**Kick-off: octocopter camera drone**

Our customer is a survey service that photographs and scans farmland and estates. It flies the machines with its own crews, keeps its own workshop and pays for every repair. It needs an octocopter for cameras and scanners of up to 4 kg. Plan for 400 a year.

**Flight**
- At full payload: hover for 5 minutes with a fifth of the charge left, and lift 1.7 times the loaded weight in gusts.
- With a 1 kg sensor: hover on 650 W.
- Mass without packs and sensor: 3.3 kg.
- If one motor fails, come down under control.
- Hold position and compass heading by itself. The pilot must see which way it points.

**What it must fit**
- The crews' packs: 14.8 V, 5,000 mAh, 150 x 50 x 35 mm, 0.5 kg, with keyed EC5 plugs.
- Sensor carriers that clamp on two round 10 mm rails, 60 mm apart. Sensors reach 150 mm below the rails and must be kept from rotor vibration.
- Sensor leads with a six-pole GX16 plug: pack voltage at up to 3 A, and four signals.
- A transport bay 1.3 m square and 0.5 m high, with propellers off.
- Room to strap on small loggers of up to 0.2 kg, away from the sensor.

**Ground and weather**
- Dry-weather flying, in strong sun and dust, from rough grass.
- Stand on a 15 degree slope. Land fully loaded at 0.5 m/s.

**Safety and upkeep**
- The pilot can stop all motors from the transmitter, even if the flight processor hangs.
- Someone beside the machine can block a start.
- A crew changes a damaged arm, with its motor, in 30 minutes with hand tools and no soldering.
- Plugs that crews handle stand a 50 N push or pull.

Materials, processes and suppliers are open.

## Design

**What eight rotors must lift**

The sensor weighs 4 kg, the empty machine should weigh 3.3 kg, and packs come on top. One pack holds 5 Ah, which won't give five minutes at full payload, so I plan on two: 8.3 kg. I size everything at 9 kg in case the structure grows. That is 88 N, or 11 N a rotor.

The rotors can stand in one flat ring, or in stacked pairs on four arms. Stacked pairs save four arms, but the lower propellers work in the wake of the upper ones, which typically costs a fifth more power. The flat ring needs about 580 W at the motors with a 1 kg sensor, so stacking would take it to about 700 W, over the 650 W allowed. I choose the flat ring.

With 14 x 4.7 inch propellers I expect 7 N at 0.16 N m and 3,700 rpm in light hover, and 11 N at 0.25 N m and about 4,600 rpm with full payload. A bought 3512 outrunner at 650 rpm/V is rated at 0.32 N m and peaks at 0.5 N m, so full-payload hover uses 78% of its rating. The peak gives about 22 N at 6,500 rpm. It takes 34 A and 10 V + 34 x 0.09 = 13.1 V, within the pack's 14.8 V. No reducer is needed. Thrust reaches the bearings through a clip at the tail of the shaft, and 22 N is little for a 5 mm ball bearing.

If one motor stops, the other seven can still balance lift, tilt and yaw at 9 kg. The nearest two on each side of the dead motor then carry about 16 N each. That is over the 14 N they give at rated torque but under the peak, so it is enough for landing and not for carrying on.

The motors stand at a radius of 550 mm. Neighbours are 421 mm apart, which leaves 65 mm between propeller tips.

**Arms that come off with their motors**

Each arm is a bought carbon tube, 25 mm outside and 23 mm inside. Peak thrust stresses it by only 22 N x 436 mm / 435 mm³ = 22 MPa. Landing is worse. I estimate 190 N on a leg at 0.5 m/s, acting 363 mm outboard of the hub's clamp: about 160 MPa. That load sets the tube.

Bonded arms would be lighter, but a crew can't change them in a field. I use split clamps between two 2 mm aluminium hub plates, at radii of 50 and 110 mm. In that landing the outer clamp holds about 1,350 N on two M3 screws, or 134 MPa in each.

The same clamp half serves hub, motors, legs, trays and mast: 92 a machine, 36,800 a year. That justifies an injection mould, in glass-filled nylon. Pillars, bore and screw holes all draw along one line, so the mould needs no slides.

The phase wires run inside the tube to a three-pole plug at the hub. The plug measures 21 x 8 mm across, so it follows the tube out through the 25 mm clamps. Openings in the payload plate let a key reach the hub screws. Four of them lie only 1 mm beside a rail and need a ball-ended key, held at a slight angle.

**Standing on grass**

Three legs always touch uneven ground. They clamp to the tail arm and the two front diagonal arms, with their feet 453 and 477 mm from the centre. The nearest tipping edge is 178 mm from the middle. Even with all the mass at the motors' feet, 258 mm up, the machine tips only at about 35 degrees.

Each leg is a pair of 3 mm aluminium trusses, drawn together at the foot. The foot stands outboard of its clamps, so the outer strut takes about 2.4 times the leg's load, or 230 N a plate. A 6 x 3 mm strut 200 mm long with held ends buckles near 920 N. At 2 mm it would buckle near 270 N, with little left for a sideways landing.

I considered carbon laminate for the plates. It would save about 200 g in all, but aluminium can be bent to the leg's shape and shows a bend after a knock. Hub, motor, mast and leg plates and the isolator strips are therefore laser-cut 6061, tumbled and anodised. The lightly loaded lower trays, isolator plates, payload plate and deck are routed from phenolic laminate.

**Keeping the sensor still**

The rails hang from a payload plate on four isolators, each with six silicone O-rings looped round two aluminium strips. The full payload puts 1.7 N on each of the 24 rings. If one tears, the other five still link the strips. Rubber bushes in shear would be simpler, but one torn bush would let its corner drop.

**Packs, power and boards**

Packs under the hub would take the sensor's place, so one lies on each side, on a tray that bridges three arms. The upper trays are white ASA, which stands sunlight. The lower trays take loggers and aerials.

The packs feed a heavy-copper ring board with the eight speed controllers on it. Power leads are soldered in on the bench, and everything the field crew parts is plugged. The main rail has no fuse, since a blown one would drop the machine. The sensor has its own 4 A fuse.

The two autopilot boards weigh 35 g and stand on four gel mounts of 0.07 N/mm each. They sway at √(280/0.035)/2π = 14 Hz, while the rotors turn at about 62 Hz in light hover. Signal leads are tied to the frame and end in free loops, so they hardly stiffen the mounts.

The kill signal shuts the throttle buffer directly, past the processor. The arming switch on the deck blocks a start and is ignored in flight, so a broken wire can't stop the motors.

The compass must stand away from those currents. It rides on a mast, about 150 mm from the ring's edge. With its 31 g top, a 5 mm glass-fibre rod swings at about 34 Hz. Carbon at 130 GPa would swing at 61 Hz, right at hover speed.

The dome is vacuum formed from ASA, since one tool suits 400 a year. Three wing nuts hold it. Plug holders and rail braces are printed in nylon powder, and propeller adapters, mast foot and mast head are turned.

**Building and servicing**

Clamps and arms go between the hub plates first, and 32 screws close them from below. Motors, isolators, mast, payload plate, legs and trays follow. The soldered ring drops on as a unit, then boards, deck and dome. For service the dome comes off by hand, and the deck, once its leads are unplugged, after six screws and two releasable ties.

**Check against the brief**

- Payload of 4 kg: met on paper. All-up mass is 8.75 kg, under the 9 kg used here.
- Full-payload hover: 8 x (121 + 26) W is about 1,180 W, or 80 A. Using 8 of 10 Ah gives 6 minutes. Met on paper, to be flown.
- Lift: 176 N against 88 N, or 2.0 times. Met on paper for some seconds; to be tested on a thrust stand, also with packs a fifth full, when their voltage sags.
- Light hover: about 580 W at the motors leaves 70 W for controllers and avionics. To be tested.
- Empty mass: missed. I estimate 3.75 kg against 3.3 kg, and laminate plates wouldn't close the gap. Can you accept 3.75 kg, which the full-payload sums above already cover? Otherwise arms, clamps and motors must all be worked out again for less weight before release.
- Motor failure: thrust is sufficient; control is to be tested.
- Position and heading: the unit is fitted; compass error at high current, and from the two steel screws under the unit, is to be tested. A red plate on the tail leg and yellow sleeves on the arms beside it show direction.
- Rails and sensor plug: met, with two 10 mm rails 60 mm apart and a six-pole GX16 socket good for 5 A against 3 A. Packs: met, on trays of 336 x 73 mm with EC5 plugs, with both straps slid in over the pack.
- Sensor height: 178 mm free under the rail clamps against 150 mm, less the rings' stretch. Met standing; the drop test must show that the sensor also stays clear in a landing.
- Vibration at the sensor: to be tested.
- Transport bay: 1,151 mm across and 429 mm high, against 1,300 and 500 mm. Met.
- Loggers: met, on the lower trays, which begin 90 mm outside the rails; 0.2 kg is only 2 N.
- Slope: met, as it tips at about 35 degrees and not at 15. Landing at 0.5 m/s: to be drop-tested, with side load.
- Sun and dust: the dome shades the electronics from above, but their sides and the motors are open to dust and need cleaning. Not shown yet: a full-payload hover in hot sun and dust must prove controllers and motors before release.
- Transmitter stop and start block: provided; to be proved with the processor halted.
- Arm change in 30 minutes: to be timed. The tail arm takes longest, as it also carries the mast.
- 50 N on plugs: met for the two kinds used at every flight, at 68 MPa in the sensor socket's bracket, which yields at about 190, and about 10 MPa in the feet of the pack plugs' holders, which break at about 45. Missed for the signal plugs on the softly mounted boards, which must be steadied by hand in an arm change. Before release, the leads that crews part there must get sturdier plugs fixed to the hub, to be tested at 50 N. The motor plugs pull on speed controllers, and the aerial leads' plugs on radios, all held by foam tape: to be tested, and screwed brackets fitted if the tape gives.

The model has none of the changes named above yet: it still has the signal plugs on the softly mounted boards, and the arms, clamps and motors of the 3.75 kg machine.

Two weak spots remain. Friction alone holds the arms, so motor level must be checked after a hard landing. This stays open, since nylon clamps lose grip with time and heat: aged clamps must be tested under side load before release, and the arms pinned at the hub if they turn. The isolators share the load evenly only if the sensor balances under the hub.

design.py (build123d, millimetres) builds the pieces and their assembly, and ends with product, the parts list, where each made piece names the folder of its shop programs. Its other words: bodies: what moves as one, the first standing still; joins: how the copies of a body hold; joints: a tree, each at 0 in the pose drawn; cables: drawn only; order: each copy with the way it comes from, and how far; show: about six seconds of the product at work; carries: the load of its use; yearly: how many are made in a year; spec: the ratings, loads, sizes and flows of such a product; drives: what moves each axis; tools: tool points with their payload; balances: it walks, flies, swims or balances. Part 1 of 3:

FILE: design.py
"""Nose toward -y, boom 1 (the tail) along +y."""
import math
from collections import defaultdict

from build123d import *


# Airframe. Heights count from the plane of the booms.
BOOM_HEIGHT = 240
BOOMS = range(1, 9)
BOOM_STEP = 45
MOTOR_RADIUS = 550
BOOM_D, BOOM_START = 25, 46
BOOM_WALL = 1
PLATE = 2
CORNER = 2
M3_CLEAR, NUT_HOLE = 3.2, 4.2
NUT_D, NUT_HIGH, NUT_SHANK = 5.6, 1.5, 1.5  # broaching press nut M3, type KF2
NUT_KNURL = 4.26  # its 4.7 mm knurl cuts its own way into the hole

# Split clamp for 25 mm tube
CLAMP_PITCH, CLAMP_HIGH, CLAMP_GAP = 32, 15.5, 0.5  # the split stays open on the tube: 0.2 is left at the worst tolerances
RING_D, RING_WIDE, RING_CROWN, RING_BLEND = 30, 8, 3.6, 2
PILLAR_D, WEB_THICK, WEB_HIGH, WEB_SCOOP = 7.4, 4.2, 13, 2
DRAFT, PIN_TAPER = 1, 0.01
PLATE_TOP = CLAMP_HIGH + PLATE

# Hub
HUB_CLAMPS = (50, 110)
HUB_RIM, HUB_OPENING, SPOKE = 115, 47, 9
SLOT_FROM, SLOT_TO, BAY_TO = 54, 107.5, 105.5
BAY_NOSE_TOP, BAY_NOSE_BOTTOM = 4, 7
LOBE_OUT, LOBE_IN, LOBE_BLEND = 9, 7.5, 12
ISOLATOR_HOLES = (60, 111)
ISOLATOR_ANGLES = (67.5, 157.5, 247.5, 337.5)
STACK_PITCH = 45  # MikroKopter flight board pattern
FINGER_ROOT, TAB_D = (42.5, 18), 8.4
RING_POSTS = [(39, 57), (-57, 39), (-39, -57), (57, -39), (44, 76), (76, 44), (-44, -76), (-76, -44)]

# Motor mount
MOUNT_PITCH, MOUNT_EDGE = 34, 4.5
BOOM_END = MOTOR_RADIUS + MOUNT_PITCH / 2 + RING_WIDE / 2
MOTOR_CROSS = (19, 25)  # standard face of 35 mm outrunners
CLIP_ROOM = 11
RISER_AT = 24  # the phase wires climb from the boom's open end

# Motor 3512; heights count from its mounting face
MOTOR_D, BASE_THICK, BASE_SKIRT, BASE_CHAMFER = 42, 4, 11.5, 2.5
BELL_FLOOR, BELL_RIM, BELL_SHOULDER, MOTOR_HIGH = 35, 38, 41, 45
BELL_VENTS, BELL_WINDOW, BELL_VENT_D = 6, (11, 5), 5
SHAFT_D, SHAFT_TAIL, SHAFT_PILOT = 5, 1.8, 3
CLIP_D, CLIP_THICK, CLIP_GROOVE = 9, 0.7, 4  # DIN 6799
BEARING_D, BEARING_WIDE, BEARING_PRESS = 11, 5, 0.01  # bearing 685
JOURNAL_PLAY = 0.01  # 5 g6 in the bearings, a slip fit
SPACER_D, SPACER_BORE = 6.5, 5.1  # between the bearings' inner rings
TUBE_D, TUBE_LONG, BELL_TAPPED, LEAD_EXIT = 14, 31, 7, 9.5
STATOR_D, STATOR_LONG, STATOR_AT, TEETH, MAGNETS = 35, 12, 16, 12, 14
CAN_WALL, AIR_GAP = 1.2, 0.3

# Bolt-on propeller adapter; heights count from its underside
DISC_D, DISC_HIGH, COLLAR_D, COLLAR_TOP, ADAPTER_CIRCLE = 28, 4, 13, 10, 20
STUD_D, STUD_TOP, STUD_PLAIN = 6, 37, 5  # M6 propeller stud
RELIEF_D, RELIEF_WIDE, ADAPTER_CHAMFER, LEAD_IN = 4.7, 2, 0.7, 0.3
ADAPTER_REAMED, ADAPTER_PILOT = 4, (4.8, 4.7)  # centres it on the end of the shaft
NUT_PARKED = 28

# Legs: x runs outward along the boom
LEG_STATIONS = {1: 372, 4: 396, 6: 396}
LEG_PITCH, LEG_EDGE, LEG_STRUT = 40, 4.5, 6
LEG_THICK = 3
LEG_KNEE, LEG_ANKLE, LEG_BEND_R = -26, -218, 8
LEG_HIP, LEG_TOE, LEG_HEEL = -30, 86, 76
LEG_DIAGONAL, LEG_RUNG, LEG_SCREW = ((-12, -48), (53, -130)), -152, (76.5, -228)

# Battery trays
TRAY_CLAMPS, TRAY_THICK = 208, 3
TRAY_IN, TRAY_OUT, TRAY_HALF, TRAY_CUT = 125, 198, 168, 21
TRAY_NOSE, TRAY_NOSE_HALF = 223, 25
TRAY_WINDOW, TRAY_WINDOW_PITCH = (45, 46), 56  # lower tray
WASHER = (7, 3.2, 0.5)  # spreads the tray screws' load on the plastic
STRAP_WIDE, STRAP_THICK = 25, 1.2
BUCKLE, BUCKLE_BAR = (12, 31), 3
STRAP_FRONT, STRAP_REAR, STRAP_UNDER = -63, 112, 63
STRAP_ARCH = [(194, 44), (165, 58), (134, 54), (112, 34)]
STRAP_LEAN = [(215, 44), (215, 76), (186, 70), (156, 47), (120, 34)]
STRAP_SWEEP = [(206, 19), (222, 4), (240, 24), (212, 43), (170, 35), (124, 39)]
STRAP_SHORT = [(217, -42), (209, -72), (184, -60), (160, -32)]
STRAP_LONG = [(200, -62), (188, -104), (164, -106), (142, -56)]

# Yellow sleeves on booms 2 and 8
SLEEVED, SLEEVE_FROM, SLEEVE_WALL, TIE_AT = (2, 8), 306, 0.2, 460
TIE_WIDE, TIE_THICK = 2.5, 1

# Payload isolators, plate and rails
ORING_BORE, ORING_CORD, ORING_PITCH = 12, 3, 9.5
ISOLATOR_WIDE, ISOLATOR_SLOT, STRIP_WIDE = 22, (6.2, 16), 7
ISOLATOR_MID = sum(ISOLATOR_HOLES) / 2
ISOLATOR_UPPER_PITCH = ISOLATOR_HOLES[1] - ISOLATOR_HOLES[0]
ISOLATOR_LOWER_PITCH, ISOLATOR_POST = 35, 12
ORING_REACH = math.sqrt((ORING_BORE / 2) ** 2 - (STRIP_WIDE / 2) ** 2)
ORING_Z = -PLATE_TOP - PLATE - ORING_REACH
ISOLATOR_FOOT = ORING_Z - ORING_REACH - PLATE
PAYLOAD_Z = ISOLATOR_FOOT - ISOLATOR_POST - PLATE
PAYLOAD_HALF, PAYLOAD_FLAT = 113, 58
PAYLOAD_OPENING, KEY_SLOT = 56, (10, 7)  # let a key reach every hub screw
RAIL_D, RAIL_WALL, RAIL_GAUGE = 10, 1, 60  # 10 mm gimbal rails at 60 mm
RAIL_FROM, RAIL_LONG = -276, 380
RAIL_CLAMP_AT, RAIL_CLAMP_PITCH, RAIL_CLAMP_HIGH, RAIL_RING_D = 80, 17, 7.5, 14
BRACE_AT, BRACE_SKEW, BRACE_EYE, BRACE_BAR = (-203, -249), 22, (14, 8), (7, 6)
CAP_D, CAP_LONG, CAP_SEAT, CAP_BORE = 18, 15, 11, 9.7

# Avionics
POST_AF, NYLON_POST, MOUNT_D, MOUNT_HIGH, BOARD = 5, 15, 8, 8, 1.6
MOUNT_WAIST, MOUNT_END, MOUNT_STUD, MOUNT_NUT = 5, 1, 8, 2.4
RING_IN, RING_OUT = 44, 98
RING_Z = PLATE_TOP + NYLON_POST
RING_TOP = RING_Z + BOARD
STACK_BOARD = 53
# The gel mounts stand on posts between the two boards, level with the stack's centre of mass, so a sideways push doesn't tilt the gyros
STACK_POST, STACK_POST_TAPPED = 30, 10
HANGER_PITCH = 30.5  # the usual flight controller pattern, for the four nylon posts by which the flight board hangs
NOTCH_R, NOTCH_CORNER = 4.5, 1  # the flight board's corners pass round the stack posts, which stop its sway after 1.6 to 2 mm
MOUNT_Z = PLATE_TOP + STACK_POST
NAV_Z = MOUNT_Z + MOUNT_HIGH + MOUNT_NUT
FLIGHT_Z = NAV_Z - NYLON_POST - BOARD
ESC_FROM, ESC_SIZE, ESC_SHIFT = 57, (28, 22, 12), -3
PHASE_PLUG, PHASE_NOSE, PHASE_GRIP, PHASE_HIGH = (9, 21, 8), (7, 18, 6), 0.04, 5  # of the MR60 kind
WIRE_D, WIRE_PITCH, WIRE_BEND, SLEEVING = 2.2, 2.4, 7, 0.3  # thin-wall 16 AWG
ESC_PAD_RADIUS, ESC_PAD_PITCH = 92, 11
PACK_HOLE, ESC_HOLE = 4.4, 2.15  # for 10 and 16 AWG leads
PACK_WIRE_D, PACK_BEND, PACK_PAD = 4, 12, (79, 24)
FEED_PAD, OUTLET_PAD = (16, -47), (72, -25)  # on the ring: the avionics' 5 V and the payload's pack voltage
# Side-entry sockets of the two stack boards, each as the bearing of its edge and its place along that edge
LINK_SOCKET, SERVICE_SOCKET = (0, 0), (90, -4)
FEED_SOCKET, RECEIVER_SOCKET, ARMING_SOCKET, THROTTLE_ALONG = (270, 0), (180, 0), (90, 5.2), 13
GPS_SOCKET, RADIO_SOCKET, PAYLOAD_SOCKET = (90, 8), (180, -10), (0, -11.5)
SOCKET_LEAD, SOCKET_PITCH = 2, 1.25  # JST GH: height of a lead above its board, and pitch of the poles
# Each signal lead to the stack is tied to the frame, and has a free loop with 10 mm to spare between its tie and its socket.
THIN_D, LEAD_BEND = 1.2, 3.5  # a single wire or throttle lead, and the radius of the loops in diameters
THROTTLE_EXIT, THROTTLE_DROP, THROTTLE_LOOP, THROTTLE_TIE = (5, 10), (37.5, 18.5), 34, 27.5
LEAD_TIES = {"GPS": ((8, 76), 0), "radio": ((-42, 44), 90), "payload": ((89.5, 0), 90)}  # on the deck: place, and bearing of the tie's two holes
WIRE_TIES = {"receiver": ((-47, -34), -90), "arming": ((-11, 62), 180)}
TIE_PITCH, LOOP_TOP = 6, 74
DECK_POST, SHORT_POST = 30, 26
DECK_Z = PLATE_TOP + NUT_HIGH + DECK_POST
DECK_TOP = DECK_Z + PLATE
DECK_OUTLINE = [(22, -110), (72, -95), (94, -36), (94, 78), (45, 116)]
EAR_ROOT, EAR_AT, EAR_D, EAR_HOLE, EAR_BLEND = (62, -88), (80, -109), 21, 7, 10
DECK_OPENING = 52
DECK_WINDOWS = [((0, -80), (92, 38)), ((72, 6), (26, 84)), ((37, 72), (36, 34)), ((-37, 72), (36, 34))]
PLUG_AT, PLUG_Z = (108, 59), RING_TOP + PACK_BEND  # the middle of a pack plug's grip
PLUG_GRIP, PLUG_SHROUD, PLUG_PITCH, PLUG_BORE, PLUG_PIN = (21, 12, 10), (17, 14, 8), 9, 6.4, 5  # EC5
PLUG_POLES = (PLUG_PITCH / 2, -PLUG_PITCH / 2)  # plus, under the square side, and minus: the same on both plugs
HOLDER_FOOT, HOLDER_BAR = DECK_Z - SHORT_POST - PLATE_TOP, 11
HOLDER_WALL, HOLDER_FLOOR, HOLDER_PLAY, HOLDER_HOLE = 2, 3, 0.2, 3.4
SWITCH_AT, SWITCH_D, SWITCH_BUSH = (-30, 107), 6, 8
SWITCH_BODY, SWITCH_TAGS, SWITCH_TAG_LONG = (13, 8, 10), 9.4, 5
RECEIVER_AT, RECEIVER_SIZE = (-70, -18), (26, 44, 12)
RADIO_AT, RADIO_SIZE = (-68, 32), (26, 44, 11)
AERIAL_AT, AERIAL_D, AERIAL_STUD = (160, 115), 10, (6.35, 8)  # under the left tray, on a 1/4-36 stud
TELEMETRY_WHIP, RECEIVER_WHIP, COAX_D = 105, 50, 1.8
SOCKET_D, SOCKET_HIGH, SOCKET_EAR, SOCKET_TAIL = 16, 20, 24, 12  # GX16 panel socket
ANGLE_THICK, ANGLE_BEND_R, ANGLE_HEEL, ANGLE_FACE = 2, 2, -21, 24

# Dome: corners of its right half, and the facets that three of them span
DOME_RIM, DOME_WALL, DOME_RIDGE, DOME_POST, DOME_HOLE = 76, 1.4, 3, 45, 3.5
DOME_LEDGE = DECK_TOP + DOME_POST + DOME_WALL
WAVE_GAP = 0.6  # a wave washer keeps each wing nut tight
DOME_FACETS = {
    "nose": [(0, -129, DOME_RIM), (17, -129, DOME_RIM), (15, -125, 98)],
    "cheek": [(17, -129, DOME_RIM), (54, -105, DOME_RIM), (53, -103, 98)],
    "bow": [(54, -105, DOME_RIM), (97, -44, DOME_RIM), (53, -103, 98)],
    "side": [(97, -44, DOME_RIM), (97, 77, DOME_RIM), (79, 0, 122)],
    "quarter": [(97, 77, DOME_RIM), (42, 121, DOME_RIM), (37, 107, 124)],
    "stern": [(42, 121, DOME_RIM), (0, 121, DOME_RIM), (0, 107, 124)],
    "visor": [(0, -125, 98), (15, -125, 98), (0, -55, 136)],
    "temple": [(15, -125, 98), (53, -103, 98), (43, -92, 114)],
    "brow": [(20, -55, 136), (41, -94, 114), (85, -36, 113)],
    "shoulder": [(44, -29, 139), (76, -5, 123), (37, 107, 124)],
    "crown": [(0, -55, 136), (20, -55, 136), (0, -29, 139)],
    "roof": [(0, -29, 139), (44, -29, 139), (0, 107, 124)],
}
SCOOP_WALLS = [[(52, -66, DOME_LEDGE), (52, -110, DOME_LEDGE), (44, -66, 126)], [(100, -36, DOME_LEDGE), (48, -68, DOME_LEDGE), (46, -65, 126)]]
NOTCH_WALLS = [[(0, 37, DOME_LEDGE), (12, 37, DOME_LEDGE), (0, 30, 132)], [(12, 37, DOME_LEDGE), (24, 55, DOME_LEDGE), (15, 30, 132)],
               [(24, 55, DOME_LEDGE), (28, 115, DOME_LEDGE), (30, 52, 132)]]
DOME_STUDS = [(63, -73), (-63, -73), (0, 95)]
VENT_AT, VENT_PITCH, VENT_SIZE = (26, 103), 9.5, (3.2, 21)
PORT_AT, PORT_D, SLIT_AT, SLIT_SIZE = (-17, 92), 5, (12, 85), (9, 4)

# GPS mast on boom 1
MAST_AT, MAST_D, MAST_TOP = 142, 5, 175
MAST_BORE, FOOT_CHAMFER = 5.1, 0.5
FOOT_D, FOOT_FLANGE, FOOT_NECK, FOOT_HIGH, FOOT_FLOOR, FOOT_PITCH = 25, 3, 10, 26, 6, 18
HEAD_D, HEAD_FLANGE, HEAD_NECK, HEAD_HIGH, HEAD_SEAT = 22, 3, 8, 12, 10
GPS_PITCH, GPS_TAPPED = 15, 4
GPS_SIDE, GPS_HIGH, GPS_CORNER, GPS_SEAM = 49, 14, 11, (5, 0.6)
GPS_CROWN, GPS_BLEND, GPS_BEVEL = 95, 2.5, 3
GPS_PORT, GPS_PORT_AT = (16, 4, 4), 5  # the socket in its right side
MAST_TIES, LEAD_D = (110, 149), 2

UP = (Align.CENTER, Align.CENTER, Align.MIN)
DOWN = (Align.CENTER, Align.CENTER, Align.MAX)


def grid(x_pitch, y_pitch):
    return [(sx * x_pitch / 2, sy * y_pitch / 2) for sx in (-1, 1) for sy in (-1, 1)]


def turned(point, angle):
    c, s = math.cos(math.radians(angle)), math.sin(math.radians(angle))
    return point[0] * c - point[1] * s, point[0] * s + point[1] * c


def bearing_of(boom):
    return 90 - BOOM_STEP * (boom - 1)


def both_sides(half):
    """A closed outline from its +x half."""
    return [*half, *[(-x, y) for x, y in reversed(half)]]


def sharp_corners(sketch):
    """The vertices of a sketch at which its outline has a kink."""
    corners, ends = [], [(edge @ end, edge % end) for edge in sketch.edges() for end in (0, 1)]
    for vertex in sketch.vertices():
        at = Vector(vertex)
        ways = [tangent for end, tangent in ends if (end - at).length < 1e-5]
        if len(ways) == 2 and ways[0].cross(ways[1]).length > 0.02:
            corners.append(vertex)
    return corners


def holes(points, diameter):
    """Round holes for a plate's sketch."""
    with BuildSketch(mode=Mode.PRIVATE) as sketch:
        with Locations(*points):
            Circle(diameter / 2)
    return sketch.sketch


HUB_SCREWS = [turned((r, side * CLAMP_PITCH / 2), bearing_of(b)) for b in BOOMS for r in HUB_CLAMPS for side in (-1, 1)]
SOCKET_SCREWS = [(HUB_CLAMPS[1], side * CLAMP_PITCH / 2) for side in (-1, 1)]
ISOLATOR_NUTS = [turned((r, 0), angle) for angle in ISOLATOR_ANGLES for r in ISOLATOR_HOLES]
ISOLATOR_POSTS = [turned((ISOLATOR_MID + side * ISOLATOR_LOWER_PITCH / 2, 0), angle) for angle in ISOLATOR_ANGLES for side in (-1, 1)]
POST_CORNER = POST_AF / 2 / math.cos(math.radians(30))
STACK_HOLES = grid(STACK_PITCH, STACK_PITCH)
HANGER_HOLES = grid(HANGER_PITCH, HANGER_PITCH)
TIE_HOLES = [Vector(at) + Vector(turned((side * TIE_PITCH / 2, 0), bearing)) for at, bearing in (*LEAD_TIES.values(), *WIRE_TIES.values()) for side in (-1, 1)]
MOUNT_SCREWS = grid(MOUNT_PITCH, CLAMP_PITCH)
MOTOR_SCREWS = [(s * MOTOR_CROSS[0] / 2, 0) for s in (-1, 1)] + [(0, s * MOTOR_CROSS[1] / 2) for s in (-1, 1)]
ADAPTER_SCREWS = [turned((ADAPTER_CIRCLE / 2, 0), angle) for angle in (0, 90, 180, 270)]
FOOT_SCREWS = [(0, s * FOOT_PITCH / 2) for s in (-1, 1)]
GPS_SCREWS = [(s * GPS_PITCH / 2, 0) for s in (-1, 1)]
AERIAL_HOLES = [(AERIAL_AT[0], s * AERIAL_AT[1]) for s in (-1, 1)]
LEG_SCREWS = grid(LEG_PITCH, CLAMP_PITCH)
TRAY_SCREWS = [turned((TRAY_CLAMPS, side * CLAMP_PITCH / 2), n * BOOM_STEP) for n in (-1, 0, 1) for side in (-1, 1)]
RAIL_CLAMPS = grid(RAIL_GAUGE, 2 * RAIL_CLAMP_AT)
RAIL_SCREWS = [(x + side * RAIL_CLAMP_PITCH / 2, y) for x, y in RAIL_CLAMPS for side in (-1, 1)]
HOLDER_SCREWS = {side: [turned(at, bearing_of(boom)) for at in SOCKET_SCREWS] for side, boom in ((1, 2), (-1, 8))}
REAR_POSTS = HOLDER_SCREWS[1] + HOLDER_SCREWS[-1]
FRONT_POSTS = [turned(at, bearing_of(boom)) for at, boom in zip(SOCKET_SCREWS, (4, 6))]
THROTTLE_SOCKETS = {b: (bearing_of(b), THROTTLE_ALONG) if b % 2 else (bearing_of(b) + BOOM_STEP, -THROTTLE_ALONG) for b in BOOMS}
ESC_PADS = [[turned((ESC_PAD_RADIUS, ESC_SHIFT + s * ESC_PAD_PITCH / 2), bearing_of(b)) for s in (-1, 1)] for b in BOOMS]
PACK_PADS = [[(side * PACK_PAD[0], PACK_PAD[1] - side * pole) for pole in PLUG_POLES] for side in (1, -1)]  # plus, minus
LEG_SLOPE = math.degrees(math.atan2(CLAMP_HIGH, LEG_KNEE - LEG_ANKLE))


# ---------------------------------------------------------------- hub and clamps
def clamp_half(tube_d, ring_d, pitch, high, web_high=0):
    """Moulded half of a split clamp: a half ring between two screw pillars. The tube lies along x, the screws along z."""
    bore, split_at, side = tube_d / 2, CLAMP_GAP / 2, pitch / 2
    with BuildPart() as clamp:
        with BuildSketch() as section:
            with BuildLine():
                Polyline(*both_sides([(RING_WIDE / 2, bore), (RING_WIDE / 2 - 0.3, bore + 1.3), (RING_CROWN / 2, ring_d / 2)]), close=True)
            make_face()
            fillet([v for v in section.vertices() if v.Y > bore + 1], RING_BLEND)
        revolve(axis=Axis.X)
        split(bisect_by=Plane.XY.offset(split_at))
        if web_high:
            with BuildPart():
                with BuildSketch(Plane.XY.offset(split_at)):
                    Rectangle(WEB_THICK, pitch)
                extrude(amount=web_high - split_at, taper=DRAFT)
                scoop_y, scoop_z = side - PILLAR_D / 2 - WEB_SCOOP + 0.3, web_high + 0.2
                with Locations((0, -scoop_y, scoop_z), (0, scoop_y, scoop_z)):
                    Cylinder(WEB_SCOOP, RING_WIDE, rotation=(0, 90, 0), mode=Mode.SUBTRACT)
                with Locations((0, 0, scoop_z - 0.8 * WEB_SCOOP)):  # the scoops run out into the ring's crown
                    Box(RING_WIDE, 2 * scoop_y, web_high, align=UP, mode=Mode.SUBTRACT)
        with Locations((0, -side, split_at), (0, side, split_at)):
            Cone(PILLAR_D / 2, PILLAR_D / 2 - (high - split_at) * math.tan(math.radians(DRAFT)), high - split_at, align=UP)
            Cone(M3_CLEAR / 2 + (high - split_at) * PIN_TAPER, M3_CLEAR / 2, high - split_at, align=UP, mode=Mode.SUBTRACT)
        Cylinder(bore, 2 * RING_WIDE, rotation=(0, 90, 0), mode=Mode.SUBTRACT)
    return clamp.part


def make_clamp_half():
    return clamp_half(BOOM_D, RING_D, CLAMP_PITCH, CLAMP_HIGH, WEB_HIGH)


def hub_web(nose):
    """Spoked outline that both hub plates share: a slot under each boom and a bay between booms."""
    half_step = BOOM_STEP / 2
    flank = CLAMP_PITCH / 2 + SPOKE / 2
    apex = flank / math.sin(math.radians(half_step))
    spread = (BAY_TO - apex) * math.tan(math.radians(half_step))
    with BuildSketch(mode=Mode.PRIVATE) as bay:
        Polygon((apex, 0), (BAY_TO, -spread), (BAY_TO, spread), align=None)
        fillet(bay.vertices().sort_by(Axis.X)[0], nose)
    with BuildSketch(mode=Mode.PRIVATE) as web:
        Polygon(*[turned((HUB_RIM, s * (CLAMP_PITCH / 2 + CORNER)), n * BOOM_STEP) for n in range(8) for s in (-1, 1)], align=None)
        RegularPolygon(HUB_OPENING, 16, major_radius=False, rotation=half_step / 2, mode=Mode.SUBTRACT)
        with PolarLocations((SLOT_FROM + SLOT_TO) / 2, 8):
            Rectangle(SLOT_TO - SLOT_FROM, CLAMP_PITCH - SPOKE, mode=Mode.SUBTRACT)
        with PolarLocations(0, 8, start_angle=half_step):
            add(bay.sketch, mode=Mode.SUBTRACT)
    return web.sketch


def make_bottom_plate():
    with BuildPart() as plate:
        with BuildSketch() as face:
            add(hub_web(BAY_NOSE_BOTTOM))
            with PolarLocations(ISOLATOR_HOLES[1], 8, start_angle=BOOM_STEP / 2):
                Circle(LOBE_IN)
                with Locations((LOBE_OUT - LOBE_IN, 0)):
                    Circle(LOBE_IN)
            lobes = [Vector(*turned((ISOLATOR_HOLES[1], 0), BOOM_STEP * (n + 0.5))) for n in range(8)]
            fillet([v for v in sharp_corners(face) if min((Vector(v) - lobe).length for lobe in lobes) < LOBE_OUT], LOBE_BLEND)
            fillet(sharp_corners(face), CORNER)
            add(holes(HUB_SCREWS, M3_CLEAR), mode=Mode.SUBTRACT)
            add(holes(ISOLATOR_NUTS + [turned(p, BOOM_STEP) for p in ISOLATOR_NUTS], NUT_HOLE), mode=Mode.SUBTRACT)
        extrude(amount=PLATE)
    return plate.part


def make_top_plate():
    finger_tip = (STACK_PITCH / 2, STACK_PITCH / 2)
    with BuildPart() as plate:
        with BuildSketch() as face:
            add(hub_web(BAY_NOSE_TOP))
            for angle in (0, 90, 180, 270):
                root, tip = Vector(*turned(FINGER_ROOT, angle)), Vector(*turned(finger_tip, angle))
                with Locations((root + tip) / 2):
                    SlotCenterToCenter((tip - root).length, TAB_D, rotation=math.degrees(math.atan2((tip - root).Y, (tip - root).X)))
            with Locations(*RING_POSTS):
                Circle(TAB_D / 2)
            fillet(sharp_corners(face), CORNER)
            add(holes(HUB_SCREWS, NUT_HOLE), mode=Mode.SUBTRACT)
            add(holes(RING_POSTS + STACK_HOLES + [turned(FINGER_ROOT, a) for a in (0, 90, 180, 270)], M3_CLEAR), mode=Mode.SUBTRACT)
        extrude(amount=PLATE)
    return plate.part


def tube(outer, bore, length):
    with BuildPart() as piece:
        with BuildSketch():
            Circle(outer / 2)
            Circle(bore / 2, mode=Mode.SUBTRACT)
        extrude(amount=length)
    return piece.part


def make_boom():
    return tube(BOOM_D, BOOM_D - 2 * BOOM_WALL, BOOM_END - BOOM_START)


def make_long_sleeve():
    return tube(BOOM_D + 2 * SLEEVE_WALL, BOOM_D, BOOM_END - MOUNT_PITCH - RING_WIDE - SLEEVE_FROM)


def make_short_sleeve():
    return tube(BOOM_D + 2 * SLEEVE_WALL, BOOM_D, MOUNT_PITCH - RING_WIDE)


def cable_tie(room, head_at):
    """A tie drawn tight round the outline room, with its ratchet head."""
    with BuildPart() as tie:
        with BuildSketch():
            add(room)
            offset(amount=TIE_THICK)
            with Locations(head_at):
                Rectangle(4, 4)
            add(room, mode=Mode.SUBTRACT)
        extrude(amount=TIE_WIDE / 2, both=True)
    return tie.part


def make_boom_tie():
    return cable_tie(Circle(BOOM_D / 2 + SLEEVE_WALL), (BOOM_D / 2 + 2, 0))


# ---------------------------------------------------------------- motor mounts
def mount_plate(holes_for_screws, holes_for_nuts=(), opening=0):
    """Lies on two clamps, whose screws end in its press nuts."""
    with BuildPart() as plate:
        with BuildSketch():
            RectangleRounded(MOUNT_PITCH + 2 * MOUNT_EDGE, CLAMP_PITCH + 2 * MOUNT_EDGE, MOUNT_EDGE)
            add(holes([*MOUNT_SCREWS, *holes_for_nuts], NUT_HOLE), mode=Mode.SUBTRACT)
            if holes_for_screws:
                add(holes(holes_for_screws, M3_CLEAR), mode=Mode.SUBTRACT)
            if opening:
                Circle(opening / 2, mode=Mode.SUBTRACT)
        extrude(amount=PLATE)
    return plate.part


def make_motor_plate():
    return mount_plate(MOTOR_SCREWS, opening=CLIP_ROOM)


def make_motor_base():
    """Mounting face at z = 0, vented skirt, and the tube that carries stator and bearings."""
    with BuildPart() as base:
        Cylinder(MOTOR_D / 2, BASE_SKIRT, align=UP)
        chamfer(base.edges().filter_by(GeomType.CIRCLE).sort_by(Axis.Z)[0], BASE_CHAMFER)
        with Locations((0, 0, BASE_THICK)):
            Cylinder(MOTOR_D / 2 - CAN_WALL, BASE_SKIRT, align=UP, mode=Mode.SUBTRACT)
            with PolarLocations(MOTOR_D / 2, 4):
                Box(8, 13, BASE_SKIRT, align=UP, mode=Mode.SUBTRACT)
        with PolarLocations(13, 4, start_angle=45):
            Cylinder(4, BASE_THICK, align=UP, mode=Mode.SUBTRACT)
        Cylinder(TUBE_D / 2, TUBE_LONG, align=UP)
        Cylinder(BEARING_D / 2 - 0.7, TUBE_LONG, align=UP, mode=Mode.SUBTRACT)
        with Locations((0, 0, 0), (0, 0, TUBE_LONG - BEARING_WIDE)):
            Cylinder((BEARING_D - BEARING_PRESS) / 2, BEARING_WIDE, align=UP, mode=Mode.SUBTRACT)
        with Locations(*MOTOR_SCREWS):
            Cylinder(1.5, BASE_THICK, align=UP, mode=Mode.SUBTRACT)
    return base.part


def make_motor_stator():
    """Laminated stack with twelve shoed teeth."""
    with BuildPart() as stator:
        with BuildSketch(Plane.XY.offset(STATOR_AT)):
            Circle(STATOR_D / 2)
            Circle(STATOR_D / 2 - 1, mode=Mode.SUBTRACT)
            with PolarLocations(STATOR_D / 2, TEETH, start_angle=180 / TEETH):
                Rectangle(4, 1.8, mode=Mode.SUBTRACT)
            with PolarLocations(12.5, TEETH):
                Rectangle(9, 2.4)
            Circle(TUBE_D / 2 + 2.5)
            Circle(TUBE_D / 2, mode=Mode.SUBTRACT)
        extrude(amount=STATOR_LONG)
    return stator.part


def make_motor_winding():
    """A coil on each tooth, and the ring of joins from which the three leads leave."""
    with BuildPart() as winding:
        with BuildSketch(Plane.YZ.offset(10)):
            with Locations((0, STATOR_AT + STATOR_LONG / 2)):
                RectangleRounded(5, STATOR_LONG + 8, 1.5)
                Rectangle(2.4, STATOR_LONG, mode=Mode.SUBTRACT)
        coil = extrude(amount=6.2, mode=Mode.PRIVATE)
        with PolarLocations(0, TEETH):
            add(coil)
        with BuildSketch(Plane.XY.offset(LEAD_EXIT - 1.5)):
            Circle(STATOR_D / 2 - 0.5)
            Circle(STATOR_D / 2 - 2.5, mode=Mode.SUBTRACT)
        extrude(amount=5)
    return winding.part


def make_motor_rotor():
    """Vented bell with fourteen magnets. Its hub bears on the upper bearing and is tapped for the propeller adapter."""
    outside, inside, skirt = MOTOR_D / 2, MOTOR_D / 2 - CAN_WALL, BASE_SKIRT + 0.5
    with BuildPart() as rotor:
        with BuildSketch(Plane.XZ):
            Polygon((inside, skirt), (outside, skirt), (outside, BELL_RIM), (DISC_D / 2, BELL_SHOULDER), (DISC_D / 2, MOTOR_HIGH), (SHAFT_D / 2, MOTOR_HIGH),
                    (SHAFT_D / 2, TUBE_LONG), (SHAFT_D / 2 + 0.8, TUBE_LONG), (BEARING_D / 2, BELL_FLOOR), (inside, BELL_FLOOR), align=None)
        revolve(axis=Axis.Z)
        with Locations((0, 0, BELL_FLOOR)):
            with PolarLocations(outside, BELL_VENTS):
                Box(6, *BELL_WINDOW, align=DOWN, mode=Mode.SUBTRACT)
            with PolarLocations((DISC_D / 2 + inside) / 2, BELL_VENTS, start_angle=180 / BELL_VENTS):
                Cylinder(BELL_VENT_D / 2, MOTOR_HIGH - BELL_FLOOR, align=UP, mode=Mode.SUBTRACT)
        with BuildSketch(Plane.XY.offset(STATOR_AT)):
            with PolarLocations(STATOR_D / 2 + AIR_GAP, MAGNETS):
                Rectangle(2.4, 6, align=(Align.MIN, Align.CENTER))
        extrude(amount=STATOR_LONG)
        with Locations(*[(x, y, MOTOR_HIGH) for x, y in ADAPTER_SCREWS]):
            Cylinder(1.5, BELL_TAPPED, align=DOWN, mode=Mode.SUBTRACT)
    return rotor.part


def make_motor_shaft():
    """Hardened and ground. Its journal slides through both bearings, so no press force passes their balls. The clip's groove lies below the lower bearing, where nothing bends the shaft."""
    with BuildPart() as shaft:
        with Locations((0, 0, TUBE_LONG)):
            Cylinder(SHAFT_D / 2, MOTOR_HIGH + SHAFT_PILOT - TUBE_LONG, align=UP)
            Cylinder((SHAFT_D - JOURNAL_PLAY) / 2, TUBE_LONG + SHAFT_TAIL, align=DOWN)
        rims = shaft.edges().filter_by(GeomType.CIRCLE).sort_by(Axis.Z)
        chamfer([rims[0], rims[-1]], LEAD_IN)
        with BuildSketch():
            Circle(SHAFT_D)
            Circle(CLIP_GROOVE / 2, mode=Mode.SUBTRACT)
        extrude(amount=-CLIP_THICK - 0.05, mode=Mode.SUBTRACT)
    return shaft.part


def make_bearing_spacer():
    """As long as the base's two shoulders stand apart, so that the inner rings run level with the outer ones."""
    return tube(SPACER_D, SPACER_BORE, TUBE_LONG - 2 * BEARING_WIDE)


def make_prop_adapter():
    """Centred on the end of the motor's shaft, and bolted flat on the bell by four screws."""
    relief_at = COLLAR_TOP + STUD_PLAIN
    with BuildPart() as adapter:
        with BuildSketch(Plane.XZ) as section:
            Polygon((0, 0), (DISC_D / 2, 0), (DISC_D / 2, DISC_HIGH), (COLLAR_D / 2, DISC_HIGH), (COLLAR_D / 2, COLLAR_TOP),
                    (STUD_D / 2, COLLAR_TOP), (STUD_D / 2, STUD_TOP), (0, STUD_TOP), align=None)
            chamfer([v for v in section.vertices() if v.X == DISC_D / 2 or (v.X, v.Y) in ((COLLAR_D / 2, COLLAR_TOP), (STUD_D / 2, STUD_TOP))], ADAPTER_CHAMFER)
            with Locations((RELIEF_D / 2, relief_at)):
                Rectangle(STUD_D, RELIEF_WIDE, align=(Align.MIN, Align.MIN), mode=Mode.SUBTRACT)
        revolve(axis=Axis.Z)
        Cylinder(SHAFT_D / 2, ADAPTER_REAMED, align=UP, mode=Mode.SUBTRACT)
        Cylinder(ADAPTER_PILOT[0] / 2, ADAPTER_PILOT[1], align=UP, mode=Mode.SUBTRACT)
        Cone(SHAFT_D / 2 + LEAD_IN, SHAFT_D / 2, LEAD_IN, align=UP, mode=Mode.SUBTRACT)
        with Locations(*ADAPTER_SCREWS):
            Cylinder(M3_CLEAR / 2, DISC_HIGH, align=UP, mode=Mode.SUBTRACT)
    return adapter.part


# ---------------------------------------------------------------- legs
def leg_outline():
    """Truss of a leg plate, seen across the boom."""
    half, top = LEG_PITCH / 2 + LEG_EDGE, CLAMP_PITCH / 2 + LEG_EDGE
    start, end = Vector(*LEG_DIAGONAL[0]), Vector(*LEG_DIAGONAL[1])
    with BuildSketch(mode=Mode.PRIVATE) as body:
        Polygon((-half, top), (-half, LEG_HIP), (LEG_HEEL, -BOOM_HEIGHT), (LEG_TOE, -BOOM_HEIGHT), (half, -CLAMP_PITCH / 2), (half, top), align=None)
    with BuildSketch(mode=Mode.PRIVATE) as windows:
        add(body.sketch)
        offset(amount=-LEG_STRUT, kind=Kind.INTERSECTION)
        with Locations((0, -top)):
            Rectangle(BOOM_HEIGHT, 2 * top, align=(Align.CENTER, Align.MIN), mode=Mode.SUBTRACT)
        with Locations((0, LEG_ANKLE + 2 * LEG_STRUT)):
            Rectangle(BOOM_HEIGHT, BOOM_HEIGHT, align=(Align.CENTER, Align.MAX), mode=Mode.SUBTRACT)
        with Locations((start + end) / 2):
            Rectangle(2 * (end - start).length, LEG_STRUT - 1, rotation=math.degrees(math.atan2((end - start).Y, (end - start).X)), mode=Mode.SUBTRACT)
        with Locations((0, LEG_RUNG)):
            Rectangle(BOOM_HEIGHT, LEG_STRUT - 1, mode=Mode.SUBTRACT)
        fillet(windows.vertices(), 1)
        RectangleRounded(LEG_PITCH - 2 * LEG_EDGE, 2 * (top - LEG_STRUT), 4)
    with BuildSketch(mode=Mode.PRIVATE) as truss:
        add(body.sketch)
        fillet(truss.vertices(), 3.5)
        add(windows.sketch, mode=Mode.SUBTRACT)
    return truss.sketch


def leg_plate(side, hole_d):
    """Flat on the clamps, drawn in to meet its partner at the foot; side is the sign of its y."""
    middle = LEG_THICK / 2
    with BuildPart() as leg:
        with BuildSketch(Plane.YZ):
            with BuildLine():
                FilletPolyline((side * (CLAMP_HIGH + middle), CLAMP_PITCH), (side * (CLAMP_HIGH + middle), LEG_KNEE), (side * middle, LEG_ANKLE),
                               (side * middle, -BOOM_HEIGHT - 5), radius=LEG_BEND_R + middle)
                offset(amount=middle)
            make_face()
        extrude(amount=BOOM_HEIGHT, both=True)
        with BuildSketch(Plane.XZ):
            add(leg_outline())
            add(holes([*LEG_SCREWS, LEG_SCREW], hole_d), mode=Mode.SUBTRACT)
        extrude(amount=CLAMP_PITCH, both=True, mode=Mode.INTERSECT)
    return leg.part


def make_leg_screw_plate():
    return leg_plate(1, M3_CLEAR)


def make_leg_nut_plate():
    return leg_plate(-1, NUT_HOLE)


# ---------------------------------------------------------------- battery trays
def tray_outline():
    half = [(TRAY_IN, TRAY_HALF), (TRAY_OUT - TRAY_CUT, TRAY_HALF), (TRAY_OUT, TRAY_HALF - TRAY_CUT),
            (TRAY_OUT, TRAY_NOSE_HALF + TRAY_NOSE - TRAY_OUT), (TRAY_NOSE, TRAY_NOSE_HALF)]
    with BuildSketch(mode=Mode.PRIVATE) as outline:
        Polygon(*[(x, -y) for x, y in half], *reversed(half), align=None)
        fillet(outline.vertices(), CORNER)
    return outline.sketch


def make_upper_tray():
    with BuildPart() as tray:
        with BuildSketch():
            add(tray_outline())
            add(holes(TRAY_SCREWS, M3_CLEAR), mode=Mode.SUBTRACT)
        extrude(amount=TRAY_THICK)
    return tray.part


def make_lower_tray():
    with BuildPart() as tray:
        with BuildSketch():
            add(tray_outline())
            with Locations(((TRAY_IN + TRAY_OUT) / 2, 0)):
                with GridLocations(0, TRAY_WINDOW_PITCH, 1, 4):
                    RectangleRounded(*TRAY_WINDOW, 6, mode=Mode.SUBTRACT)
            add(holes(TRAY_SCREWS, NUT_HOLE), mode=Mode.SUBTRACT)
            add(holes(AERIAL_HOLES, AERIAL_STUD[0] + 0.15), mode=Mode.SUBTRACT)
        extrude(amount=PLATE)
    return tray.part


def strap(slack, back, face, buckle):
    """A closed hook-and-loop strap: flat across the back of its tray, and slack beyond its face, in bends inside the given corners. The buckle sits on the run of that number."""
    path = [Vector(*p) for p in [(TRAY_OUT, face), *slack, (TRAY_IN, face), (TRAY_IN, back), (TRAY_OUT, back)]]
    with BuildPart() as band:
        with BuildSketch(Plane.XZ) as loop:
            Polygon(*(path if face > back else path[::-1]), align=None)
            for before, corner, after in zip(path, path[1:-3], path[2:]):
                bend = math.radians((corner - before).get_angle(after - corner))
                reach = 0.48 * min((corner - before).length, (after - corner).length)
                fillet(loop.vertices().sort_by_distance(corner)[0], reach / math.tan(bend / 2))
            room = loop.sketch_local
            offset(amount=STRAP_THICK)
            add(room, mode=Mode.SUBTRACT)
        extrude(amount=STRAP_WIDE / 2, both=True)
        middle, run = (path[buckle] + path[buckle + 1]) / 2, path[buckle + 1] - path[buckle]
        with BuildSketch(Plane((middle.X, 0, middle.Y), x_dir=(run.X, 0, run.Y), z_dir=(-run.Y, 0, run.X))):
            RectangleRounded(*BUCKLE, BUCKLE_BAR)
            Rectangle(BUCKLE[0] - 2 * BUCKLE_BAR, STRAP_WIDE - 1, mode=Mode.SUBTRACT)
        extrude(amount=BUCKLE_BAR * 0.75, both=True)
    return band.part


def make_arched_strap():
    return strap(STRAP_ARCH, CLAMP_HIGH, CLAMP_HIGH + TRAY_THICK, 4)


def make_leaning_strap():
    return strap(STRAP_LEAN, CLAMP_HIGH, CLAMP_HIGH + TRAY_THICK, 0)


def make_swept_strap():
    return strap(STRAP_SWEEP, CLAMP_HIGH, CLAMP_HIGH + TRAY_THICK, 3)


def make_short_strap():
    return strap(STRAP_SHORT, -CLAMP_HIGH, -PLATE_TOP, 1)


def make_long_strap():
    return strap(STRAP_LONG, -CLAMP_HIGH, -PLATE_TOP, 1)


# ---------------------------------------------------------------- payload suspension
def isolator_plate(pitch):
    """Three slots, each for a pair of rings, between two screw ears."""
    with BuildPart() as plate:
        with BuildSketch() as face:
            RectangleRounded(2 * ORING_PITCH + ISOLATOR_SLOT[0] + 5, ISOLATOR_WIDE, 3)
            SlotCenterToCenter(pitch, 8)
            fillet(sharp_corners(face), 1.2)
            with GridLocations(ORING_PITCH, 0, 3, 1):
                RectangleRounded(*ISOLATOR_SLOT, 1.2, mode=Mode.SUBTRACT)
            add(holes([(-pitch / 2, 0), (pitch / 2, 0)], M3_CLEAR), mode=Mode.SUBTRACT)
        extrude(amount=PLATE)
    return plate.part


def isolator_strip(pitch):
    """Passes through the six rings and holds them in their slots."""
    with BuildPart() as strip:
        with BuildSketch():
            SlotCenterToCenter(pitch, STRIP_WIDE)
            add(holes([(-pitch / 2, 0), (pitch / 2, 0)], M3_CLEAR), mode=Mode.SUBTRACT)
        extrude(amount=PLATE)
    return strip.part


def make_isolator_upper_plate():
    return isolator_plate(ISOLATOR_UPPER_PITCH)


def make_isolator_lower_plate():
    return isolator_plate(ISOLATOR_LOWER_PITCH)


def make_isolator_upper_strip():
    return isolator_strip(ISOLATOR_UPPER_PITCH)


def make_isolator_lower_strip():
    return isolator_strip(ISOLATOR_LOWER_PITCH)


def make_payload_plate():
    with BuildPart() as plate:
        with BuildSketch() as face:
            Polygon(*both_sides([(PAYLOAD_FLAT, -PAYLOAD_HALF), (PAYLOAD_HALF, -PAYLOAD_FLAT), (PAYLOAD_HALF, PAYLOAD_FLAT), (PAYLOAD_FLAT, PAYLOAD_HALF)]), align=None)
            fillet(face.vertices(), 8)
            Circle(PAYLOAD_OPENING, mode=Mode.SUBTRACT)
            with PolarLocations(HUB_CLAMPS[1] + (KEY_SLOT[0] - KEY_SLOT[1]) / 2, len(BOOMS)):
                with GridLocations(0, CLAMP_PITCH, 1, 2):
                    SlotOverall(*KEY_SLOT, mode=Mode.SUBTRACT)
            fillet(sharp_corners(face), CORNER / 2)
            add(holes(ISOLATOR_POSTS, M3_CLEAR), mode=Mode.SUBTRACT)
            add(holes(RAIL_SCREWS, NUT_HOLE), mode=Mode.SUBTRACT)
        extrude(amount=PLATE)
    return plate.part


def make_rail_clamp_half():
    return clamp_half(RAIL_D, RAIL_RING_D, RAIL_CLAMP_PITCH, RAIL_CLAMP_HIGH)


def make_rail_brace():
    """Slanted rung with an eye on each rail."""
    eyes = [(-RAIL_GAUGE / 2, BRACE_SKEW / 2), (RAIL_GAUGE / 2, -BRACE_SKEW / 2)]
    with BuildPart() as brace:
        with BuildSketch():
            Polygon(*[(x, y + s * BRACE_BAR[0] / 2) for (x, y), s in zip([*eyes, *reversed(eyes)], (-1, -1, 1, 1))], align=None)
        extrude(amount=BRACE_BAR[1] / 2, both=True)
        with Locations(*eyes):
            Cylinder(BRACE_EYE[0] / 2, BRACE_EYE[1], rotation=(90, 0, 0))
            Cylinder(RAIL_D / 2 + 0.1, 2 * BRACE_EYE[1], rotation=(90, 0, 0), mode=Mode.SUBTRACT)
    return brace.part


def make_rail_cap():
    with BuildPart() as cap:
        with Locations((0, 0, CAP_SEAT - CAP_LONG)):
            Cylinder(CAP_D / 2, CAP_LONG, align=UP)
        fillet(cap.edges().filter_by(GeomType.CIRCLE), 2.5)
        with Locations((0, 0, CAP_SEAT / 2)):
            Torus(CAP_D / 2, 1, mode=Mode.SUBTRACT)
        Cylinder(CAP_BORE / 2, CAP_SEAT, align=UP, mode=Mode.SUBTRACT)
    return cap.part


# ---------------------------------------------------------------- avionics
def make_distribution_ring():
    with BuildPart() as board:
        with BuildSketch():
            Circle(RING_OUT)
            Circle(RING_IN, mode=Mode.SUBTRACT)
            add(holes(RING_POSTS, M3_CLEAR), mode=Mode.SUBTRACT)
            for pads, hole in ((PACK_PADS, PACK_HOLE), (ESC_PADS, ESC_HOLE)):
                add(holes([at for pair in pads for at in pair], hole), mode=Mode.SUBTRACT)
        extrude(amount=BOARD)
    return board.part


def make_flight_board():
    with BuildPart() as board:
        with BuildSketch() as face:
            Rectangle(STACK_BOARD, STACK_BOARD)
            with GridLocations(STACK_PITCH + 2 * NOTCH_R, STACK_PITCH + 2 * NOTCH_R, 2, 2):
                RectangleRounded(4 * NOTCH_R, 4 * NOTCH_R, NOTCH_R, mode=Mode.SUBTRACT)
            fillet(sharp_corners(face), NOTCH_CORNER)
            add(holes(HANGER_HOLES, M3_CLEAR), mode=Mode.SUBTRACT)
        extrude(amount=BOARD)
    return board.part


def make_navigation_board():
    with BuildPart() as board:
        with BuildSketch():
            RectangleRounded(STACK_BOARD, STACK_BOARD, (STACK_BOARD - STACK_PITCH) / 2)
            add(holes(STACK_HOLES + HANGER_HOLES, M3_CLEAR), mode=Mode.SUBTRACT)
        extrude(amount=BOARD)
    return board.part


def make_deck():
    """Carries the dome, the radios and the arming switch. All that crosses it is plugged, so it lifts off after six screws and two releasable ties."""
    with BuildPart() as deck:
        with BuildSketch() as face:
            Polygon(*both_sides(DECK_OUTLINE), align=None)
            fillet(face.vertices(), 6)
            for root, ear in zip(both_sides([EAR_ROOT]), both_sides([EAR_AT])):
                SlotCenterPoint((Vector(root) + Vector(ear)) / 2, ear, EAR_D)
            fillet(sharp_corners(face), EAR_BLEND)
            add(holes(both_sides([EAR_AT]), EAR_HOLE), mode=Mode.SUBTRACT)
            Circle(DECK_OPENING, mode=Mode.SUBTRACT)
            for at, size in DECK_WINDOWS:
                with Locations(at):
                    RectangleRounded(*size, 8, mode=Mode.SUBTRACT)
            add(holes(FRONT_POSTS + REAR_POSTS + DOME_STUDS + TIE_HOLES, M3_CLEAR), mode=Mode.SUBTRACT)
            add(holes([SWITCH_AT], SWITCH_D + 0.2), mode=Mode.SUBTRACT)
        extrude(amount=PLATE)
    return deck.part


def case(size, radius):
    with BuildPart() as unit:
        Box(*size, align=UP)
        fillet(unit.edges(), radius)
    return unit.part


def make_speed_controller():
    """Sleeved board with its heat spreader on top and the socket for its motor in the inboard end."""
    long, wide, high = ESC_SIZE
    with BuildPart() as controller:
        add(case((long, wide, high - 1), 1.5))
        with Locations((0, 0, high - 1)):
            with GridLocations(0, 3, 1, 6):
                Box(long - 10, 1.4, 1, align=UP)
        with BuildSketch(Plane.YZ.offset(-long / 2)):
            with Locations((0, PHASE_HIGH)):
                SlotOverall(PHASE_NOSE[1] - PHASE_GRIP, PHASE_NOSE[2] - PHASE_GRIP)
        extrude(amount=PHASE_NOSE[0], mode=Mode.SUBTRACT)
    return controller.part


def make_phase_plug():
    """Three-pole plug on a motor's wires, small enough to leave through the hub clamps with its boom."""
    with BuildPart() as plug:
        with BuildSketch(Plane.YZ):
            RectangleRounded(*PHASE_PLUG[1:], 1.5)
        extrude(amount=-PHASE_PLUG[0])
        with BuildSketch(Plane.YZ):
            SlotOverall(*PHASE_NOSE[1:])
        extrude(amount=PHASE_NOSE[0])
    return plug.part


def make_lead_sleeve():
    """Guards the three phase wires where they pass the edges of clamp and motor plate."""
    with BuildPart() as sleeve:
        with BuildSketch():
            SlotCenterToCenter(2 * WIRE_PITCH, WIRE_D + 2 * SLEEVING, rotation=90)
            SlotCenterToCenter(2 * WIRE_PITCH, WIRE_D, rotation=90, mode=Mode.SUBTRACT)
        extrude(amount=PLATE_TOP + LEAD_EXIT - 2 * WIRE_BEND)
    return sleeve.part


def make_pack_plug():
    """Grip about the origin, shroud toward +y. Shroud and bore are square on the plus side and round on the minus side, so a pack goes on one way only."""
    (_, grip, _), (wide, long, high), (plus, minus) = PLUG_GRIP, PLUG_SHROUD, PLUG_POLES
    with BuildPart() as plug:
        Box(*PLUG_GRIP)
        fillet(plug.edges().filter_by(Axis.Y), 1.5)
        with BuildSketch(Plane.XZ.offset(-grip / 2)):
            SlotOverall(wide, high)
            RectangleRounded(wide / 2, high, 1, align=(Align.MIN, Align.CENTER))
        extrude(amount=-long)
        with BuildSketch(Plane.XZ.offset(-grip / 2 - long)):
            add(holes([(plus, 0), (minus, 0)], PLUG_BORE))
            with Locations((plus, 0)):
                Rectangle(PLUG_BORE / 2, PLUG_BORE, align=(Align.MIN, Align.CENTER))
        extrude(amount=long - 2, mode=Mode.SUBTRACT)
        with BuildSketch(Plane.XZ.offset(-grip / 2)):
            add(holes([(plus, 0), (minus, 0)], PLUG_PIN))
        extrude(amount=2 - long)
    return plug.part

def plug_holder(side):
    """Stands on the hub under two deck posts. The plug drops in with its leads on, and its grip lies between two forks that take the push and the pull."""
    (wide, long, high), floor = PLUG_GRIP, PLUG_Z - PLUG_GRIP[2] / 2 - PLATE_TOP
    screws = [(x - side * PLUG_AT[0], y - PLUG_AT[1]) for x, y in HOLDER_SCREWS[side]]
    outside = (wide + 2 * (HOLDER_PLAY + HOLDER_WALL), long + 2 * (HOLDER_PLAY + HOLDER_FLOOR))
    with BuildPart() as holder:
        with BuildSketch():
            near = min(screws, key=lambda at: abs(at[0]))
            for start, end, width in ((*screws, HOLDER_BAR), (near, (-side * wide / 4, 0), long + 2 * HOLDER_WALL)):
                SlotCenterPoint((Vector(start) + Vector(end)) / 2, end, width)
        extrude(amount=HOLDER_FOOT)
        with BuildSketch():
            RectangleRounded(*outside, HOLDER_WALL)
        extrude(amount=floor + high)
        with Locations((0, 0, HOLDER_FOOT)):
            Box(wide, outside[1], floor - HOLDER_FLOOR - HOLDER_FOOT, align=UP, mode=Mode.SUBTRACT)
        with Locations((0, 0, floor)):
            Box(wide + 2 * HOLDER_PLAY, long + 2 * HOLDER_PLAY, high, align=UP, mode=Mode.SUBTRACT)
            Box(PLUG_PITCH + PACK_WIRE_D + 1, outside[1], high, align=UP, mode=Mode.SUBTRACT)
        with Locations((0, outside[1] / 4, floor + (high - PLUG_SHROUD[2]) / 2 - HOLDER_PLAY)):
            Box(PLUG_SHROUD[0] + 2 * HOLDER_PLAY, outside[1] / 2, high, align=UP, mode=Mode.SUBTRACT)
        with Locations(*[(s * (wide / 2 + HOLDER_WALL), 0, floor - HOLDER_FLOOR - 2 * TIE_THICK) for s in (-1, 1)]):
            Box(2 * HOLDER_WALL, TIE_WIDE + 0.5, 2 * high, align=UP, mode=Mode.SUBTRACT)
        with Locations(*screws):
            Cylinder(HOLDER_HOLE / 2, HOLDER_FOOT, align=UP, mode=Mode.SUBTRACT)
            Cylinder(NUT_D / 2 + HOLDER_PLAY, NUT_HIGH, align=UP, mode=Mode.SUBTRACT)
    return holder.part


def make_right_plug_holder():
    return plug_holder(1)


def make_left_plug_holder():
    return plug_holder(-1)


def make_plug_tie():
    high = PLUG_GRIP[2] + HOLDER_FLOOR
    return cable_tie(Rectangle(PLUG_GRIP[0], high), (0, high / 2 + 2))


def deck_tie(lead_d):
    """Passes through two holes in the deck and holds leads of this diameter down on it; the deck's face lies at y = 0."""
    with BuildSketch() as room:
        with Locations((0, (lead_d - PLATE) / 2)):
            Rectangle(TIE_PITCH - TIE_THICK, PLATE + lead_d)
    return cable_tie(room.sketch, (TIE_PITCH / 2 + 2, 2.5))


def make_post_tie():
    """Holds two throttle leads, one on the +x and one on the +y side, against a stack post."""
    with BuildSketch() as room:
        with Locations((THIN_D / 2, THIN_D / 2)):
            RectangleRounded(2 * POST_CORNER + THIN_D, 2 * POST_CORNER + THIN_D, POST_CORNER)
    return cable_tie(room.sketch, (-POST_CORNER - 2, 0))


def aerial(length):
    """A whip that hangs from its panel, which lies on z = 0."""
    with BuildPart() as whip:
        Cylinder(AERIAL_D / 2, AERIAL_D, align=DOWN)
        Cone(0.3 * AERIAL_D, 0.4 * AERIAL_D, length, align=DOWN)
        fillet(whip.edges().filter_by(GeomType.CIRCLE).sort_by(Axis.Z)[0], 2)
        Cylinder(AERIAL_STUD[0] / 2, AERIAL_STUD[1], align=UP)
    return whip.part


def make_arming_switch():
    """Its shoulder, at z = 0, bears under the deck."""
    with BuildPart() as switch:
        Box(*SWITCH_BODY, align=DOWN)
        Cylinder(SWITCH_D / 2, SWITCH_BUSH, align=UP)
        with Locations(*[(s * SWITCH_TAGS / 2, 0, -SWITCH_BODY[2]) for s in (-1, 1)]):
            Box(0.8, 2, SWITCH_TAG_LONG, align=DOWN)
        with Locations((0, 0, SWITCH_BUSH)):
            Cone(1.3, 1.6, 10, align=UP)
    return switch.part


def socket_ear():
    """The bracket's upright, as seen along its socket."""
    with BuildSketch(mode=Mode.PRIVATE) as ear:
        with Locations((0, SOCKET_HIGH)):
            Circle(SOCKET_EAR / 2)
            Rectangle(SOCKET_EAR, SOCKET_HIGH, align=(Align.CENTER, Align.MAX))
        add(holes([(0, SOCKET_HIGH)], SOCKET_D + 0.2), mode=Mode.SUBTRACT)
    return ear.sketch


def make_socket_bracket():
    """Angle on the two outer clamp screws of boom 3; the origin lies between them. It aims the socket forward, along the gap between hub and tray."""
    outer, bend_top = ANGLE_FACE + ANGLE_THICK, ANGLE_THICK + ANGLE_BEND_R
    with BuildPart() as bracket:
        with BuildSketch(Plane.XZ) as section:
            Polygon((ANGLE_HEEL, 0), (outer, 0), (outer, 2 * SOCKET_EAR), (ANGLE_FACE, 2 * SOCKET_EAR), (ANGLE_FACE, ANGLE_THICK),
                    (ANGLE_HEEL, ANGLE_THICK), align=None)
            fillet([v for v in section.vertices() if (v.X, v.Y) == (outer, 0)], bend_top)
            fillet([v for v in section.vertices() if (v.X, v.Y) == (ANGLE_FACE, ANGLE_THICK)], ANGLE_BEND_R)
        extrude(amount=SOCKET_EAR, both=True)
        with BuildSketch(Plane.YZ):
            add(socket_ear())
        extrude(amount=outer, both=True, mode=Mode.INTERSECT)
        with Locations((-CLAMP_PITCH / 2, 0), (CLAMP_PITCH / 2, 0)):
            Cylinder(M3_CLEAR / 2, 2 * ANGLE_THICK, mode=Mode.SUBTRACT)
    return bracket.part


def make_payload_socket():
    """Its six contacts are sleeves sunk in the insert, since two of them are live."""
    with BuildPart() as socket:
        Cylinder(9.5, 1.5, align=UP)
        Cylinder(SOCKET_D / 2, SOCKET_TAIL, align=DOWN)
        Cylinder(SOCKET_D / 2 - 0.2, 10, align=UP)
        with Locations((0, 0, 2)):
            Cylinder(6.3, 8, align=UP, mode=Mode.SUBTRACT)
            Cylinder(5.3, 7, align=UP)
            with PolarLocations(3.5, 6):
                Cylinder(0.8, 7, align=UP, mode=Mode.SUBTRACT)
    return socket.part


# ---------------------------------------------------------------- dome and mast
def facet(corners, side, inset=0):
    """The plane through three corners (mirrored if side is -1), its normal on the side from which they run anticlockwise."""
    a, b, c = (Vector(side * x, y, z) for x, y, z in corners)
    return Plane(a, z_dir=(b - a).cross(c - a) * side).offset(-inset)


def dome_hollow(planes, inset):
    """What lies above the ledge and in front of all the planes."""
    with BuildPart(mode=Mode.PRIVATE) as hollow:
        with Locations((0, 0, DOME_LEDGE - inset)):
            Box(300, 300, 60, align=UP)
        for plane in planes:
            split(bisect_by=plane, keep=Keep.TOP)
    return hollow.part


def dome_body(inset, floor):
    """The faceted dome as a solid, every face moved in by inset: two front scoops and the tail notch between its fins."""
    with BuildPart(mode=Mode.PRIVATE) as body:
        with Locations((0, 0, floor)):
            Box(300, 300, 150, align=UP)
        for corners in DOME_FACETS.values():
            for side in (1, -1) if all(x for x, _, _ in corners) else (1,):
                split(bisect_by=facet(corners, side, inset), keep=Keep.BOTTOM)
        for side in (1, -1):
            add(dome_hollow([facet(wall[::-1], side, inset) for wall in SCOOP_WALLS], inset), mode=Mode.SUBTRACT)
        walls = [facet(NOTCH_WALLS[0][::-1], 1, inset), *[facet(wall[::-1], side, inset) for wall in NOTCH_WALLS[1:] for side in (1, -1)]]
        add(dome_hollow(walls, inset), mode=Mode.SUBTRACT)
    return body.part


def dome_form(inset, floor):
    """The same solid with its ridges rounded."""
    with BuildPart(mode=Mode.PRIVATE) as form:
        add(dome_body(DOME_RIDGE, floor - 5))
        offset(amount=DOME_RIDGE - inset)
        split(bisect_by=Plane.XY.offset(floor))
    return form.part


def dome_vents():
    """Three cooling slots in each side, as seen along x."""
    with BuildSketch(mode=Mode.PRIVATE) as vents:
        with Locations(VENT_AT):
            with GridLocations(VENT_PITCH, 0, 3, 1):
                SlotOverall(VENT_SIZE[1], VENT_SIZE[0], rotation=90)
    return vents.sketch


def dome_ports():
    """Two small openings low in the right side."""
    with BuildSketch(mode=Mode.PRIVATE) as ports:
        with Locations(PORT_AT):
            Circle(PORT_D / 2)
        with Locations(SLIT_AT):
            SlotOverall(*SLIT_SIZE)
    return ports.sketch


def make_dome():
    with BuildPart() as dome:
        add(dome_form(0, DOME_RIM))
        add(dome_form(DOME_WALL, DOME_RIM - 1), mode=Mode.SUBTRACT)
        with BuildSketch(Plane.YZ.offset(70)):
            add(dome_vents())
            add(dome_ports())
        extrude(amount=30, mode=Mode.SUBTRACT)
        with BuildSketch(Plane.YZ.offset(-70)):
            add(dome_vents())
        extrude(amount=-30, mode=Mode.SUBTRACT)
        with Locations(*[(x, y, DOME_LEDGE) for x, y in DOME_STUDS]):
            Cylinder(DOME_HOLE / 2, 4 * DOME_WALL, mode=Mode.SUBTRACT)
    return dome.part


def make_mast_plate():
    return mount_plate((), FOOT_SCREWS)


def make_mast_foot():
    """Two screws from above hold it square to the boom; the rod is bonded in."""
    with BuildPart() as foot:
        Cylinder(FOOT_D / 2, FOOT_FLANGE, align=UP)
        Cylinder(FOOT_NECK / 2, FOOT_HIGH, align=UP)
        chamfer(foot.edges().filter_by(GeomType.CIRCLE).sort_by(Axis.Z)[-1], FOOT_CHAMFER)
        with Locations((0, 0, FOOT_FLOOR)):
            Cylinder(MAST_BORE / 2, FOOT_HIGH, align=UP, mode=Mode.SUBTRACT)
        with Locations(*FOOT_SCREWS):
            Cylinder(M3_CLEAR / 2, FOOT_FLANGE, align=UP, mode=Mode.SUBTRACT)
    return foot.part
